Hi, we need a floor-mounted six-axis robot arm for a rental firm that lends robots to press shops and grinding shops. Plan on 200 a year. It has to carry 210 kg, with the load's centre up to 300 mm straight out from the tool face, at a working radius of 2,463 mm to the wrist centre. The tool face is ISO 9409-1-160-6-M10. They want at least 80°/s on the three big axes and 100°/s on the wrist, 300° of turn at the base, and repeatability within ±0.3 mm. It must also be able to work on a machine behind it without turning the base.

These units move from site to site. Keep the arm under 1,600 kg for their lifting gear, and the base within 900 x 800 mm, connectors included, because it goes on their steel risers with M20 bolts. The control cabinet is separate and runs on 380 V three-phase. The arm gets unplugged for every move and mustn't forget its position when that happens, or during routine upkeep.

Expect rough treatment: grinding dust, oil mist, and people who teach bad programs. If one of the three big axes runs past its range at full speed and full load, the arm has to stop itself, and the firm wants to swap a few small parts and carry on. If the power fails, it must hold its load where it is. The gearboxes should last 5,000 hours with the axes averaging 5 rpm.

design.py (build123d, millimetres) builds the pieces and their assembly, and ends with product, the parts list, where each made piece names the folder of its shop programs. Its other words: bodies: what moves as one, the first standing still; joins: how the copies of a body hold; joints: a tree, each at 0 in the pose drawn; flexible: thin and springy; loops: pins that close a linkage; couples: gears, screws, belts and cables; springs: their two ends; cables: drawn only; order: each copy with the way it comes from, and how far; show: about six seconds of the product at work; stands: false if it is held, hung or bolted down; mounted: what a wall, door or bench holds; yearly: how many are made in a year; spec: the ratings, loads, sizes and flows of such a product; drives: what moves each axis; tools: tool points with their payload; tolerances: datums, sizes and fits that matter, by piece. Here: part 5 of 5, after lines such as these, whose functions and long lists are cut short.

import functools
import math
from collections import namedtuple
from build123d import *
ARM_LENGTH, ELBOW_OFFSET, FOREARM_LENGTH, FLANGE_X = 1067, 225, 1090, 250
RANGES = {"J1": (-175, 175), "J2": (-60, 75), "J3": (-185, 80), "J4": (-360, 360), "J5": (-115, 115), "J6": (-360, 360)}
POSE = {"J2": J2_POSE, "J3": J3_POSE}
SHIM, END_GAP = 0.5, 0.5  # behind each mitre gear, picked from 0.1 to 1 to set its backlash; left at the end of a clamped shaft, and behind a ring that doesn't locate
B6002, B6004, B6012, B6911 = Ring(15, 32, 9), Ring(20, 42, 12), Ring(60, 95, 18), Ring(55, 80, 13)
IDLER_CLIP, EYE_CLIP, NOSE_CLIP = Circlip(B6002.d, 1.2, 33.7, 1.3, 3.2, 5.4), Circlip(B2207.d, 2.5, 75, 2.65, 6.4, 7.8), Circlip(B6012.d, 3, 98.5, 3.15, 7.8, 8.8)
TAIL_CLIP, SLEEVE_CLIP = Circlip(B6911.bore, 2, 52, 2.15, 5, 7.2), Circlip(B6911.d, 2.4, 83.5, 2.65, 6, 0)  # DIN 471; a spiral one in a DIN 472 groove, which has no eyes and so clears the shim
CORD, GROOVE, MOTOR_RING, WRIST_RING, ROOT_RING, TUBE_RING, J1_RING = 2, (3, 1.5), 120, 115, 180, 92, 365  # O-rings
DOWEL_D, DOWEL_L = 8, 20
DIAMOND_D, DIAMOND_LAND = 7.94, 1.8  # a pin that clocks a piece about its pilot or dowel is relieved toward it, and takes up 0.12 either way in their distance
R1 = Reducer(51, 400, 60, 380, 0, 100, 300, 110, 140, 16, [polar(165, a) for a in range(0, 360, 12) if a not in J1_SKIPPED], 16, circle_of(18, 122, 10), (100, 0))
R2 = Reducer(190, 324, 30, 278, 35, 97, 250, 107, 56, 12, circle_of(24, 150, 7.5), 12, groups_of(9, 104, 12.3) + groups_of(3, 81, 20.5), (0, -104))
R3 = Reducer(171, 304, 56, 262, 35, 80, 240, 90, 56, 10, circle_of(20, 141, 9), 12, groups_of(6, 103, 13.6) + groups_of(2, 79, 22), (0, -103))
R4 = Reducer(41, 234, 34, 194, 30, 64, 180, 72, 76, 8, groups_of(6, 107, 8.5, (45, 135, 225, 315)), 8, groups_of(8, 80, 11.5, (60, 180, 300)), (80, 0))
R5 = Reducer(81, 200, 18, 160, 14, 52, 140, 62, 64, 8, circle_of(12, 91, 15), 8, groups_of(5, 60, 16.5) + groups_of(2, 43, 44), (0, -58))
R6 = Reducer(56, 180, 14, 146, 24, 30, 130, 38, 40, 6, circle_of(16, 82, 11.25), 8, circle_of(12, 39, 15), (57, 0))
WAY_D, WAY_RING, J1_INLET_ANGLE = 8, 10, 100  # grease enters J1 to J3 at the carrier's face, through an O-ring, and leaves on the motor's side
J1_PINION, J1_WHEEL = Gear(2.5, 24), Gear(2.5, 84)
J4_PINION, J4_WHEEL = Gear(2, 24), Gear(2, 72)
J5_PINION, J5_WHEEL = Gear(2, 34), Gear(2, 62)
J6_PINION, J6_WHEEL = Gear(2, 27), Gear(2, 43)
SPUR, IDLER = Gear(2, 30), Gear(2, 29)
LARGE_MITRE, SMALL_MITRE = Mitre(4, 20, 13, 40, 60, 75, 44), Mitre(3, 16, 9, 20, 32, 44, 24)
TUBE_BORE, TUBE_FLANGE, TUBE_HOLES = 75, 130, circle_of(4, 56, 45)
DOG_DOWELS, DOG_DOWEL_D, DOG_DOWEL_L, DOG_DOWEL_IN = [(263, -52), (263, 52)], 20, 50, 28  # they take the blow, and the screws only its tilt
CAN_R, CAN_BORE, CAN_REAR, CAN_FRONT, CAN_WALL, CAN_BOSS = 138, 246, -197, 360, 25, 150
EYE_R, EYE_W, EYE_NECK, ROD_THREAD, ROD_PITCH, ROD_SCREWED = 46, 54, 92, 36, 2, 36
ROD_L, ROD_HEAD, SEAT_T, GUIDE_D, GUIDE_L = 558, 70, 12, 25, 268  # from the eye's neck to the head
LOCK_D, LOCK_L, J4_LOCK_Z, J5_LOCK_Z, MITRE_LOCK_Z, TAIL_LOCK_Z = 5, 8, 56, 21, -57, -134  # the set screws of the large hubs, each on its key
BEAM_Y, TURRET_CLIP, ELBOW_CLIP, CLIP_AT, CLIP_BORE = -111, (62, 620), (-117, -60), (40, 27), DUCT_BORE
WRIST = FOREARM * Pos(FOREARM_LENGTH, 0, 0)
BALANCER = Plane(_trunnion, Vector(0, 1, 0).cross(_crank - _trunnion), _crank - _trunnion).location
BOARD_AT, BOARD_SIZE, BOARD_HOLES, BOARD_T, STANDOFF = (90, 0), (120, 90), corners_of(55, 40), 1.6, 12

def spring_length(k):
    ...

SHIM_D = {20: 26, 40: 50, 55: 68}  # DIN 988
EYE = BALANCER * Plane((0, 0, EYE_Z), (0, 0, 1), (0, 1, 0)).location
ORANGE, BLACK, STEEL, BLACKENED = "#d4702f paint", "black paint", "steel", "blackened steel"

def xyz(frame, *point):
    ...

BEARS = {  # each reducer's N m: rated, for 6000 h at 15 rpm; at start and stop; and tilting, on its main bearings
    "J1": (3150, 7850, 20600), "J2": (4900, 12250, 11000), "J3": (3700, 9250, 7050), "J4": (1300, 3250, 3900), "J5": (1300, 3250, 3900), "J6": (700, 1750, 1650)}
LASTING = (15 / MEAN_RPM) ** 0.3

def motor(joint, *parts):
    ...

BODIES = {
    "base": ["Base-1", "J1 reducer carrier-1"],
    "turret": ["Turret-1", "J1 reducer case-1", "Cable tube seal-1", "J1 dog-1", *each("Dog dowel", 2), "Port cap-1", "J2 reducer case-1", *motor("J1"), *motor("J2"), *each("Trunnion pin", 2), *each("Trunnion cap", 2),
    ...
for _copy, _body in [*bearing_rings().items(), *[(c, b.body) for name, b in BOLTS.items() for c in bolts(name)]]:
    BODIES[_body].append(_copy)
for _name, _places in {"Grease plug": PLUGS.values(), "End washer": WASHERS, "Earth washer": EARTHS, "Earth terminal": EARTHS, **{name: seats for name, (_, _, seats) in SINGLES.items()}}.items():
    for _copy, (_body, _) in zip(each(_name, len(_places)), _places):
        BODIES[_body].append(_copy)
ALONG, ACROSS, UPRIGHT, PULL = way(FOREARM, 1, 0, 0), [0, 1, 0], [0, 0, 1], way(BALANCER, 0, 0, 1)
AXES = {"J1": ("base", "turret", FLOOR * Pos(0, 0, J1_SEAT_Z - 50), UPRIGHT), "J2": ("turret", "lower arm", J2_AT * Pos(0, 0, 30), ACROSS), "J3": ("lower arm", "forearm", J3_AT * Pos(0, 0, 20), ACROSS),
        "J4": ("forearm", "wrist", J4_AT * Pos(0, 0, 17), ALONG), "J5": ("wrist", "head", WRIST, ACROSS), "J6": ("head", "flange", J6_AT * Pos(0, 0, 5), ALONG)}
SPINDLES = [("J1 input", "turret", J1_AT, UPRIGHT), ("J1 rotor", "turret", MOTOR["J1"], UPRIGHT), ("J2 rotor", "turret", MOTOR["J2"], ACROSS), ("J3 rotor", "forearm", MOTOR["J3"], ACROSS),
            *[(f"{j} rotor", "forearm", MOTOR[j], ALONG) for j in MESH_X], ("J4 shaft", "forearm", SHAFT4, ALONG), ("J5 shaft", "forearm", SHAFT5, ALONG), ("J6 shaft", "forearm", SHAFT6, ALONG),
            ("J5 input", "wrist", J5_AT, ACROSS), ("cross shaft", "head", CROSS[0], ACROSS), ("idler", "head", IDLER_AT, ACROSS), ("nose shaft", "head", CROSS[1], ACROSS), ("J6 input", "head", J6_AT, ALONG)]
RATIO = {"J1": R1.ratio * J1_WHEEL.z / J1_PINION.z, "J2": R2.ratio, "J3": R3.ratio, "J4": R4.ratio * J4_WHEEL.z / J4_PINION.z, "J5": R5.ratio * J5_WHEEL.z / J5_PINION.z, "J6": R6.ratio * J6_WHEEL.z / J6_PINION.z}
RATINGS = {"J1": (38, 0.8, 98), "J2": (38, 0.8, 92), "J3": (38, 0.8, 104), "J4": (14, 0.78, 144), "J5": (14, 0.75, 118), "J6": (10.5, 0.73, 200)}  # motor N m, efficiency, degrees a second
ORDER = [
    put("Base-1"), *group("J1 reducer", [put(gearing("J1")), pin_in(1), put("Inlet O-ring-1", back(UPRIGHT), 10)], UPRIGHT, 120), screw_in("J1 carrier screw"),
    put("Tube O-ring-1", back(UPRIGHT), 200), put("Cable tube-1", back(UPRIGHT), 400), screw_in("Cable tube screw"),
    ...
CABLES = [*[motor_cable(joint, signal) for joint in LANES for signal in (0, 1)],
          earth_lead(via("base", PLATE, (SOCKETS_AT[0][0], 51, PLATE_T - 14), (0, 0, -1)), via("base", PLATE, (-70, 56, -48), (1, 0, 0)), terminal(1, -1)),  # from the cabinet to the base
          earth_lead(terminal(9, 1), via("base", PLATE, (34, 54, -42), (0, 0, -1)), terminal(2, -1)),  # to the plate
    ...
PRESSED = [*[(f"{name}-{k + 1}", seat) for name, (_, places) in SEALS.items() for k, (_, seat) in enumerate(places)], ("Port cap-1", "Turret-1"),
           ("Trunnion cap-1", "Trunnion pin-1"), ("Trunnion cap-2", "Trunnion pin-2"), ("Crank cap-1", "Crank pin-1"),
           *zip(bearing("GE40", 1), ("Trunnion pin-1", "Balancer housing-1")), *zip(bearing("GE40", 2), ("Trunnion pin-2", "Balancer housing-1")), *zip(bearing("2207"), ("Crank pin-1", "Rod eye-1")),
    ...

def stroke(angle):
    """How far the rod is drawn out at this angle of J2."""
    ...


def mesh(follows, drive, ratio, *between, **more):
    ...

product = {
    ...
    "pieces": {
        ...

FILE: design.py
        **{f"{name} shim": {"bought": f"shim ring DIN 988 {bore} x {SHIM_D[bore]} x {SHIM}", "material": "steel", "finish": STEEL} for name, bore in (("Tail", B6911.bore), ("Large", LARGE_MITRE.bore), ("Small", SMALL_MITRE.bore))},
        **{f"{name} circlip": {"bought": f"circlip DIN 472 {clip.d} x {clip.t}", "material": "spring steel", "finish": BLACKENED, "flexible": True} for name, clip in (("Idler", IDLER_CLIP), ("Eye", EYE_CLIP), ("J4", NOSE_CLIP))},
        "Tail circlip": {"bought": f"circlip DIN 471 {TAIL_CLIP.d} x {TAIL_CLIP.t}", "material": "spring steel", "finish": BLACKENED, "flexible": True},
        "Sleeve circlip": {"bought": f"two-turn spiral circlip {SLEEVE_CLIP.d} x {SLEEVE_CLIP.t}, for a DIN 472 groove", "material": "spring steel", "finish": BLACKENED, "flexible": True},
        "Motor O-ring": {"bought": f"ORING {MOTOR_RING}x{CORD}"},
        "Wrist O-ring": {"bought": f"ORING {WRIST_RING}x{CORD}"},
        "J1 O-ring": {"bought": f"ORING {J1_RING}x{CORD}"},
        "Root O-ring": {"bought": f"ORING {ROOT_RING}x{CORD}"},
        "Tube O-ring": {"bought": f"ORING {TUBE_RING}x{CORD}"},
        "Inlet O-ring": {"bought": f"ORING {WAY_RING}x{CORD}"},
        "Eye set screw": {"bought": "ISO4026 M8x8", "finish": BLACKENED},
        "Hub set screw": {"bought": f"ISO4026 M{LOCK_D}x{LOCK_L}", "finish": BLACKENED},
        "J1 stop washer": {"bought": "ISO7089 M16", "finish": BLACKENED},
        "Dowel": {"bought": f"ISO2338 {DOWEL_D}x{DOWEL_L}"},
        "Diamond pin": {"bought": f"hardened diamond locating pin {DOWEL_D} m6 x {DOWEL_L}, head {DIAMOND_D} over lands of {DIAMOND_LAND}", "material": "steel", "finish": STEEL},
        "Dog dowel": {"bought": f"hardened dowel pin ISO 8734 {DOG_DOWEL_D} m6 x {DOG_DOWEL_L}", "material": "steel", "finish": STEEL},
        "Cable grommet": {"bought": f"split multi-cable grommet {TUBE_BORE}, 15 ways", "material": "rubber NBR", "finish": "black rubber"},
        "Cable insert": {"bought": f"split multi-cable insert {CLIP_BORE} x 20, 15 ways, with blanks", "material": "rubber NBR", "finish": "black rubber"},
        "Cable clip": {"bought": f"cable clip with a two-hole foot, {CLIP_BORE} x 20", "material": "steel", "finish": "zinc steel", "grams": 60},
        **{f"{name} socket": {"bought": f"heavy-duty bulkhead connector 24B, keyed, {rating}", "material": "aluminium", "finish": "grey paint", "grams": 350} for name, rating in (("Power", "modular, 20 poles 40 A 690 V and 12 poles 10 A"), ("Signal", "64 poles, 10 A 250 V"))},
        "Grease plug": {"bought": "screw plug DIN 906 M10x1", "material": "steel", "finish": BLACKENED, "threads": [{"male": True, "d": 10, "pitch": 1, "from": [0, 0, 0], "to": [0, 0, -7]}]},
        "Earth washer": {"bought": "toothed lock washer DIN 6798 A 6.4", "material": "steel", "finish": "zinc steel"},
        "Earth terminal": {"bought": "ring terminal DIN 46234 6-6, tinned", "material": "copper", "finish": "zinc steel"},
        "Earth nut": {"bought": "ISO4032 M6"},
        "Standoff": {"bought": f"STANDOFF M3x{STANDOFF}"},
    },
    "bodies": BODIES,
    "joins": [*[[a, b, "press"] for a, b in PRESSED], ["Cable duct-1", "Lower arm-1", "glue"], ["Cable insert-1", "Cable clip-1", "clamp"], ["Cable insert-3", "Cable clip-2", "clamp"], ["Cable insert-4", "Cable clip-3", "clamp"]],
    "joints": [  # the ranges are the controller's; J1 to J3 have hard stops just beyond them, the wrist has none; the robot works behind a fence
        *[{"name": j, "type": "hinge", "on": a, "moves": b, "at": xyz(at, 0, 0, 0), "axis": axis, "range": [round(end - POSE.get(j, 0), 1) for end in RANGES[j]]} for j, (a, b, at, axis) in AXES.items()],
        *[{"name": b, "type": "hinge", "on": a, "moves": b, "at": xyz(at, 0, 0, 0), "axis": axis} for b, a, at, axis in SPINDLES],
        {"name": "balancer", "type": "hinge", "on": "turret", "moves": "balancer", "at": xyz(BALANCER, 0, 0, 0), "axis": ACROSS},
        {"name": "rod", "type": "slide", "on": "balancer", "moves": "rod", "at": xyz(BALANCER, 0, 0, CAN_FRONT), "axis": PULL, "range": [math.floor(stroke(0)), math.ceil(stroke(RANGES["J2"][1]))]},  # what J2 draws it through
    ],
    "loops": [{"between": ["rod", "lower arm"], "at": xyz(EYE, 0, 0, 0), "axis": ACROSS}],
    "couples": [
        mesh("J1 input", "J1", R1.ratio, "J1 reducer input-1", "J1 reducer carrier-1", unit=True), mesh("J1 rotor", "J1 input", -J1_WHEEL.z / J1_PINION.z, "J1 pinion-1", "J1 centre gear-1"),
        mesh("J2 rotor", "J2", R2.ratio, "J2 reducer input-1", "J2 reducer carrier-1", unit=True), mesh("J3 rotor", "J3", -R3.ratio, "J3 reducer input-1", "J3 reducer carrier-1", unit=True),
        mesh("J4 shaft", "J4", R4.ratio, "J4 reducer input-1", "J4 reducer carrier-1", unit=True), mesh("J4 rotor", "J4 shaft", -J4_WHEEL.z / J4_PINION.z, "J4 pinion-1", "J4 wheel-1"),
        mesh("J5 input", "J5", R5.ratio, "J5 reducer input-1", "J5 reducer carrier-1", unit=True), mesh("J5 shaft", "J5 input", -1, "Long mitre gear-1", "Large mitre gear-1"),
        mesh("J5 rotor", "J5 shaft", -J5_WHEEL.z / J5_PINION.z, "J5 pinion-1", "J5 wheel-1"),
        mesh("J6 input", "J6", R6.ratio, "J6 reducer input-1", "J6 reducer carrier-1", unit=True), mesh("nose shaft", "J6 input", -1, "Mitre shaft-2", "Small mitre gear-2"),
        mesh("idler", "nose shaft", -SPUR.z / IDLER.z, "Idler-1", "Transfer spur-2"), mesh("cross shaft", "idler", -IDLER.z / SPUR.z, "Transfer spur-1", "Idler-1"),
        mesh("J6 shaft", "cross shaft", 1, "Small mitre gear-1", "Mitre shaft-1"), mesh("J6 rotor", "J6 shaft", -J6_WHEEL.z / J6_PINION.z, "J6 pinion-1", "J6 wheel-1"),
    ],
    # The springs are coils with closed and ground ends, wound right, left and right so that they can't nest; they are drawn as tubes
    "springs": [{"copy": f"{name} spring-1", "from": ["rod", xyz(BALANCER, 0, 0, CAN_FRONT - CAN_WALL - spring_length(k))], "to": ["balancer", xyz(BALANCER, 0, 0, CAN_FRONT - CAN_WALL)]} for k, name in enumerate(("Outer", "Middle", "Inner"))],
    # Supply, all from the cabinet through the base's two sockets:
    #   six servo amplifiers on a 540 V link from 3 x 380 V, 15 kVA: J1 to J3 23 A (55 A peak), J4 and J5 8.5 A (21 A), J6 6.4 A (16 A); the cabinet fuses each rail
    #   24 V 6 A for the brakes, one output each: J1 to J3 1.3 A, J4 to J6 0.7 A; 5 V 1.2 A for the encoders, and 3.6 V from the battery board, each cell through its own diode, when that is off
    # Each motor has one power cable (U, V, W, earth and the brake's pair: 4 x 4 + 2 x 1 mm2 to J1 to J3, 4 x 1 + 2 x 0.5 mm2 to J4 to J6) from its amplifier,
    #   and one screened signal cable (5 V, battery, serial pair and thermistor) to that amplifier's feedback input.
    # All are torsion cables: J1 twists them 175 degrees on a free metre.
    # The cabinet's earth ends on the pad in the connector box; from there the plate, the turret, the lower arm and the elbow each have a lead of 6 mm2 to themselves.
    # The stop buttons, on the cabinet and the pendant, open both channels of the amplifiers' contactors and the brakes' 24 V.
    # The cabinet does the same once J1, J2 or J3 leaves its range; a key switch lets that axis be driven back slowly.
    "cables": CABLES,
    # Each rating is the lower of the motor's and the reducer's over a cycle. A motor holds its rated torque up to its rated speed, and its power beyond;
    #   the axes' top speeds, under 3000 rpm and 300 V of back EMF, are reached for the second or two of a move, on the peak current.
    # The balancer takes 7500 N m off J2 at full lean. With 210 kg whose centre lies 300 mm off the flange, J2 holds 5600 N m at most, J3 5000, and J1's bearings 14300.
    # The J6 motor turns with J4 as well as with J5
    "drives": [{"joint": j, "by": motor(j, "stator", "rotor"), "rated": round(min(torque * RATIO[j] * share, LASTING * BEARS[j][0])), "peak": min(round(2.4 * torque * RATIO[j] * share), BEARS[j][1]), "speed": speed, "brake": True,
                **({"with": {"J5": "J4", "J6": "J5"}[j]} if j in ("J5", "J6") else {})} for j, (torque, share, speed) in RATINGS.items()],
    "tools": [{"on": "Tool flange-1", "at": xyz(WRIST, FLANGE_X, 0, 0), "payload_kg": 210}],
    "tolerances": {"together": [["Turret", "J1 dog"]]},  # the two dowel holes are reamed through both once the dog is screwed on
    "order": ORDER,
    "show": [
        {"move": {"J1": -40, "J2": 65, "J3": 5, "J5": 35}, "seconds": 1.6},
        {"move": {"J2": 20, "J3": -15, "J5": 60, "J6": 90}, "seconds": 1},
        {"move": {"J1": 140, "J2": 45, "J3": -10, "J4": 90, "J5": -55, "J6": -90}, "seconds": 2},
        {"move": {"J1": 0, "J2": 0, "J3": 0, "J4": 0, "J5": 0, "J6": 0}, "seconds": 1.8},
    ],
    "stands": False,
    "mounted": ["Base-1"],  # on eight M20 anchors, which belong to the floor
    "spec": {"grams": 1435000, "volts": 380, "mates": [["Tool flange-1", "PCD 160"]]},
}
product["pieces"]["Pull rod"]["threads"] = [{"male": True, "d": ROD_THREAD, "pitch": ROD_PITCH, "from": [0, 0, ROD_L + ROD_SCREWED], "to": [0, 0, ROD_L + 4]}]
product["pieces"]["Rod eye"]["threads"] = [{"male": False, "d": ROD_THREAD, "pitch": ROD_PITCH, "from": [-EYE_NECK, 0, 0], "to": [ROD_SCREWED + 3 - EYE_NECK, 0, 0]}]
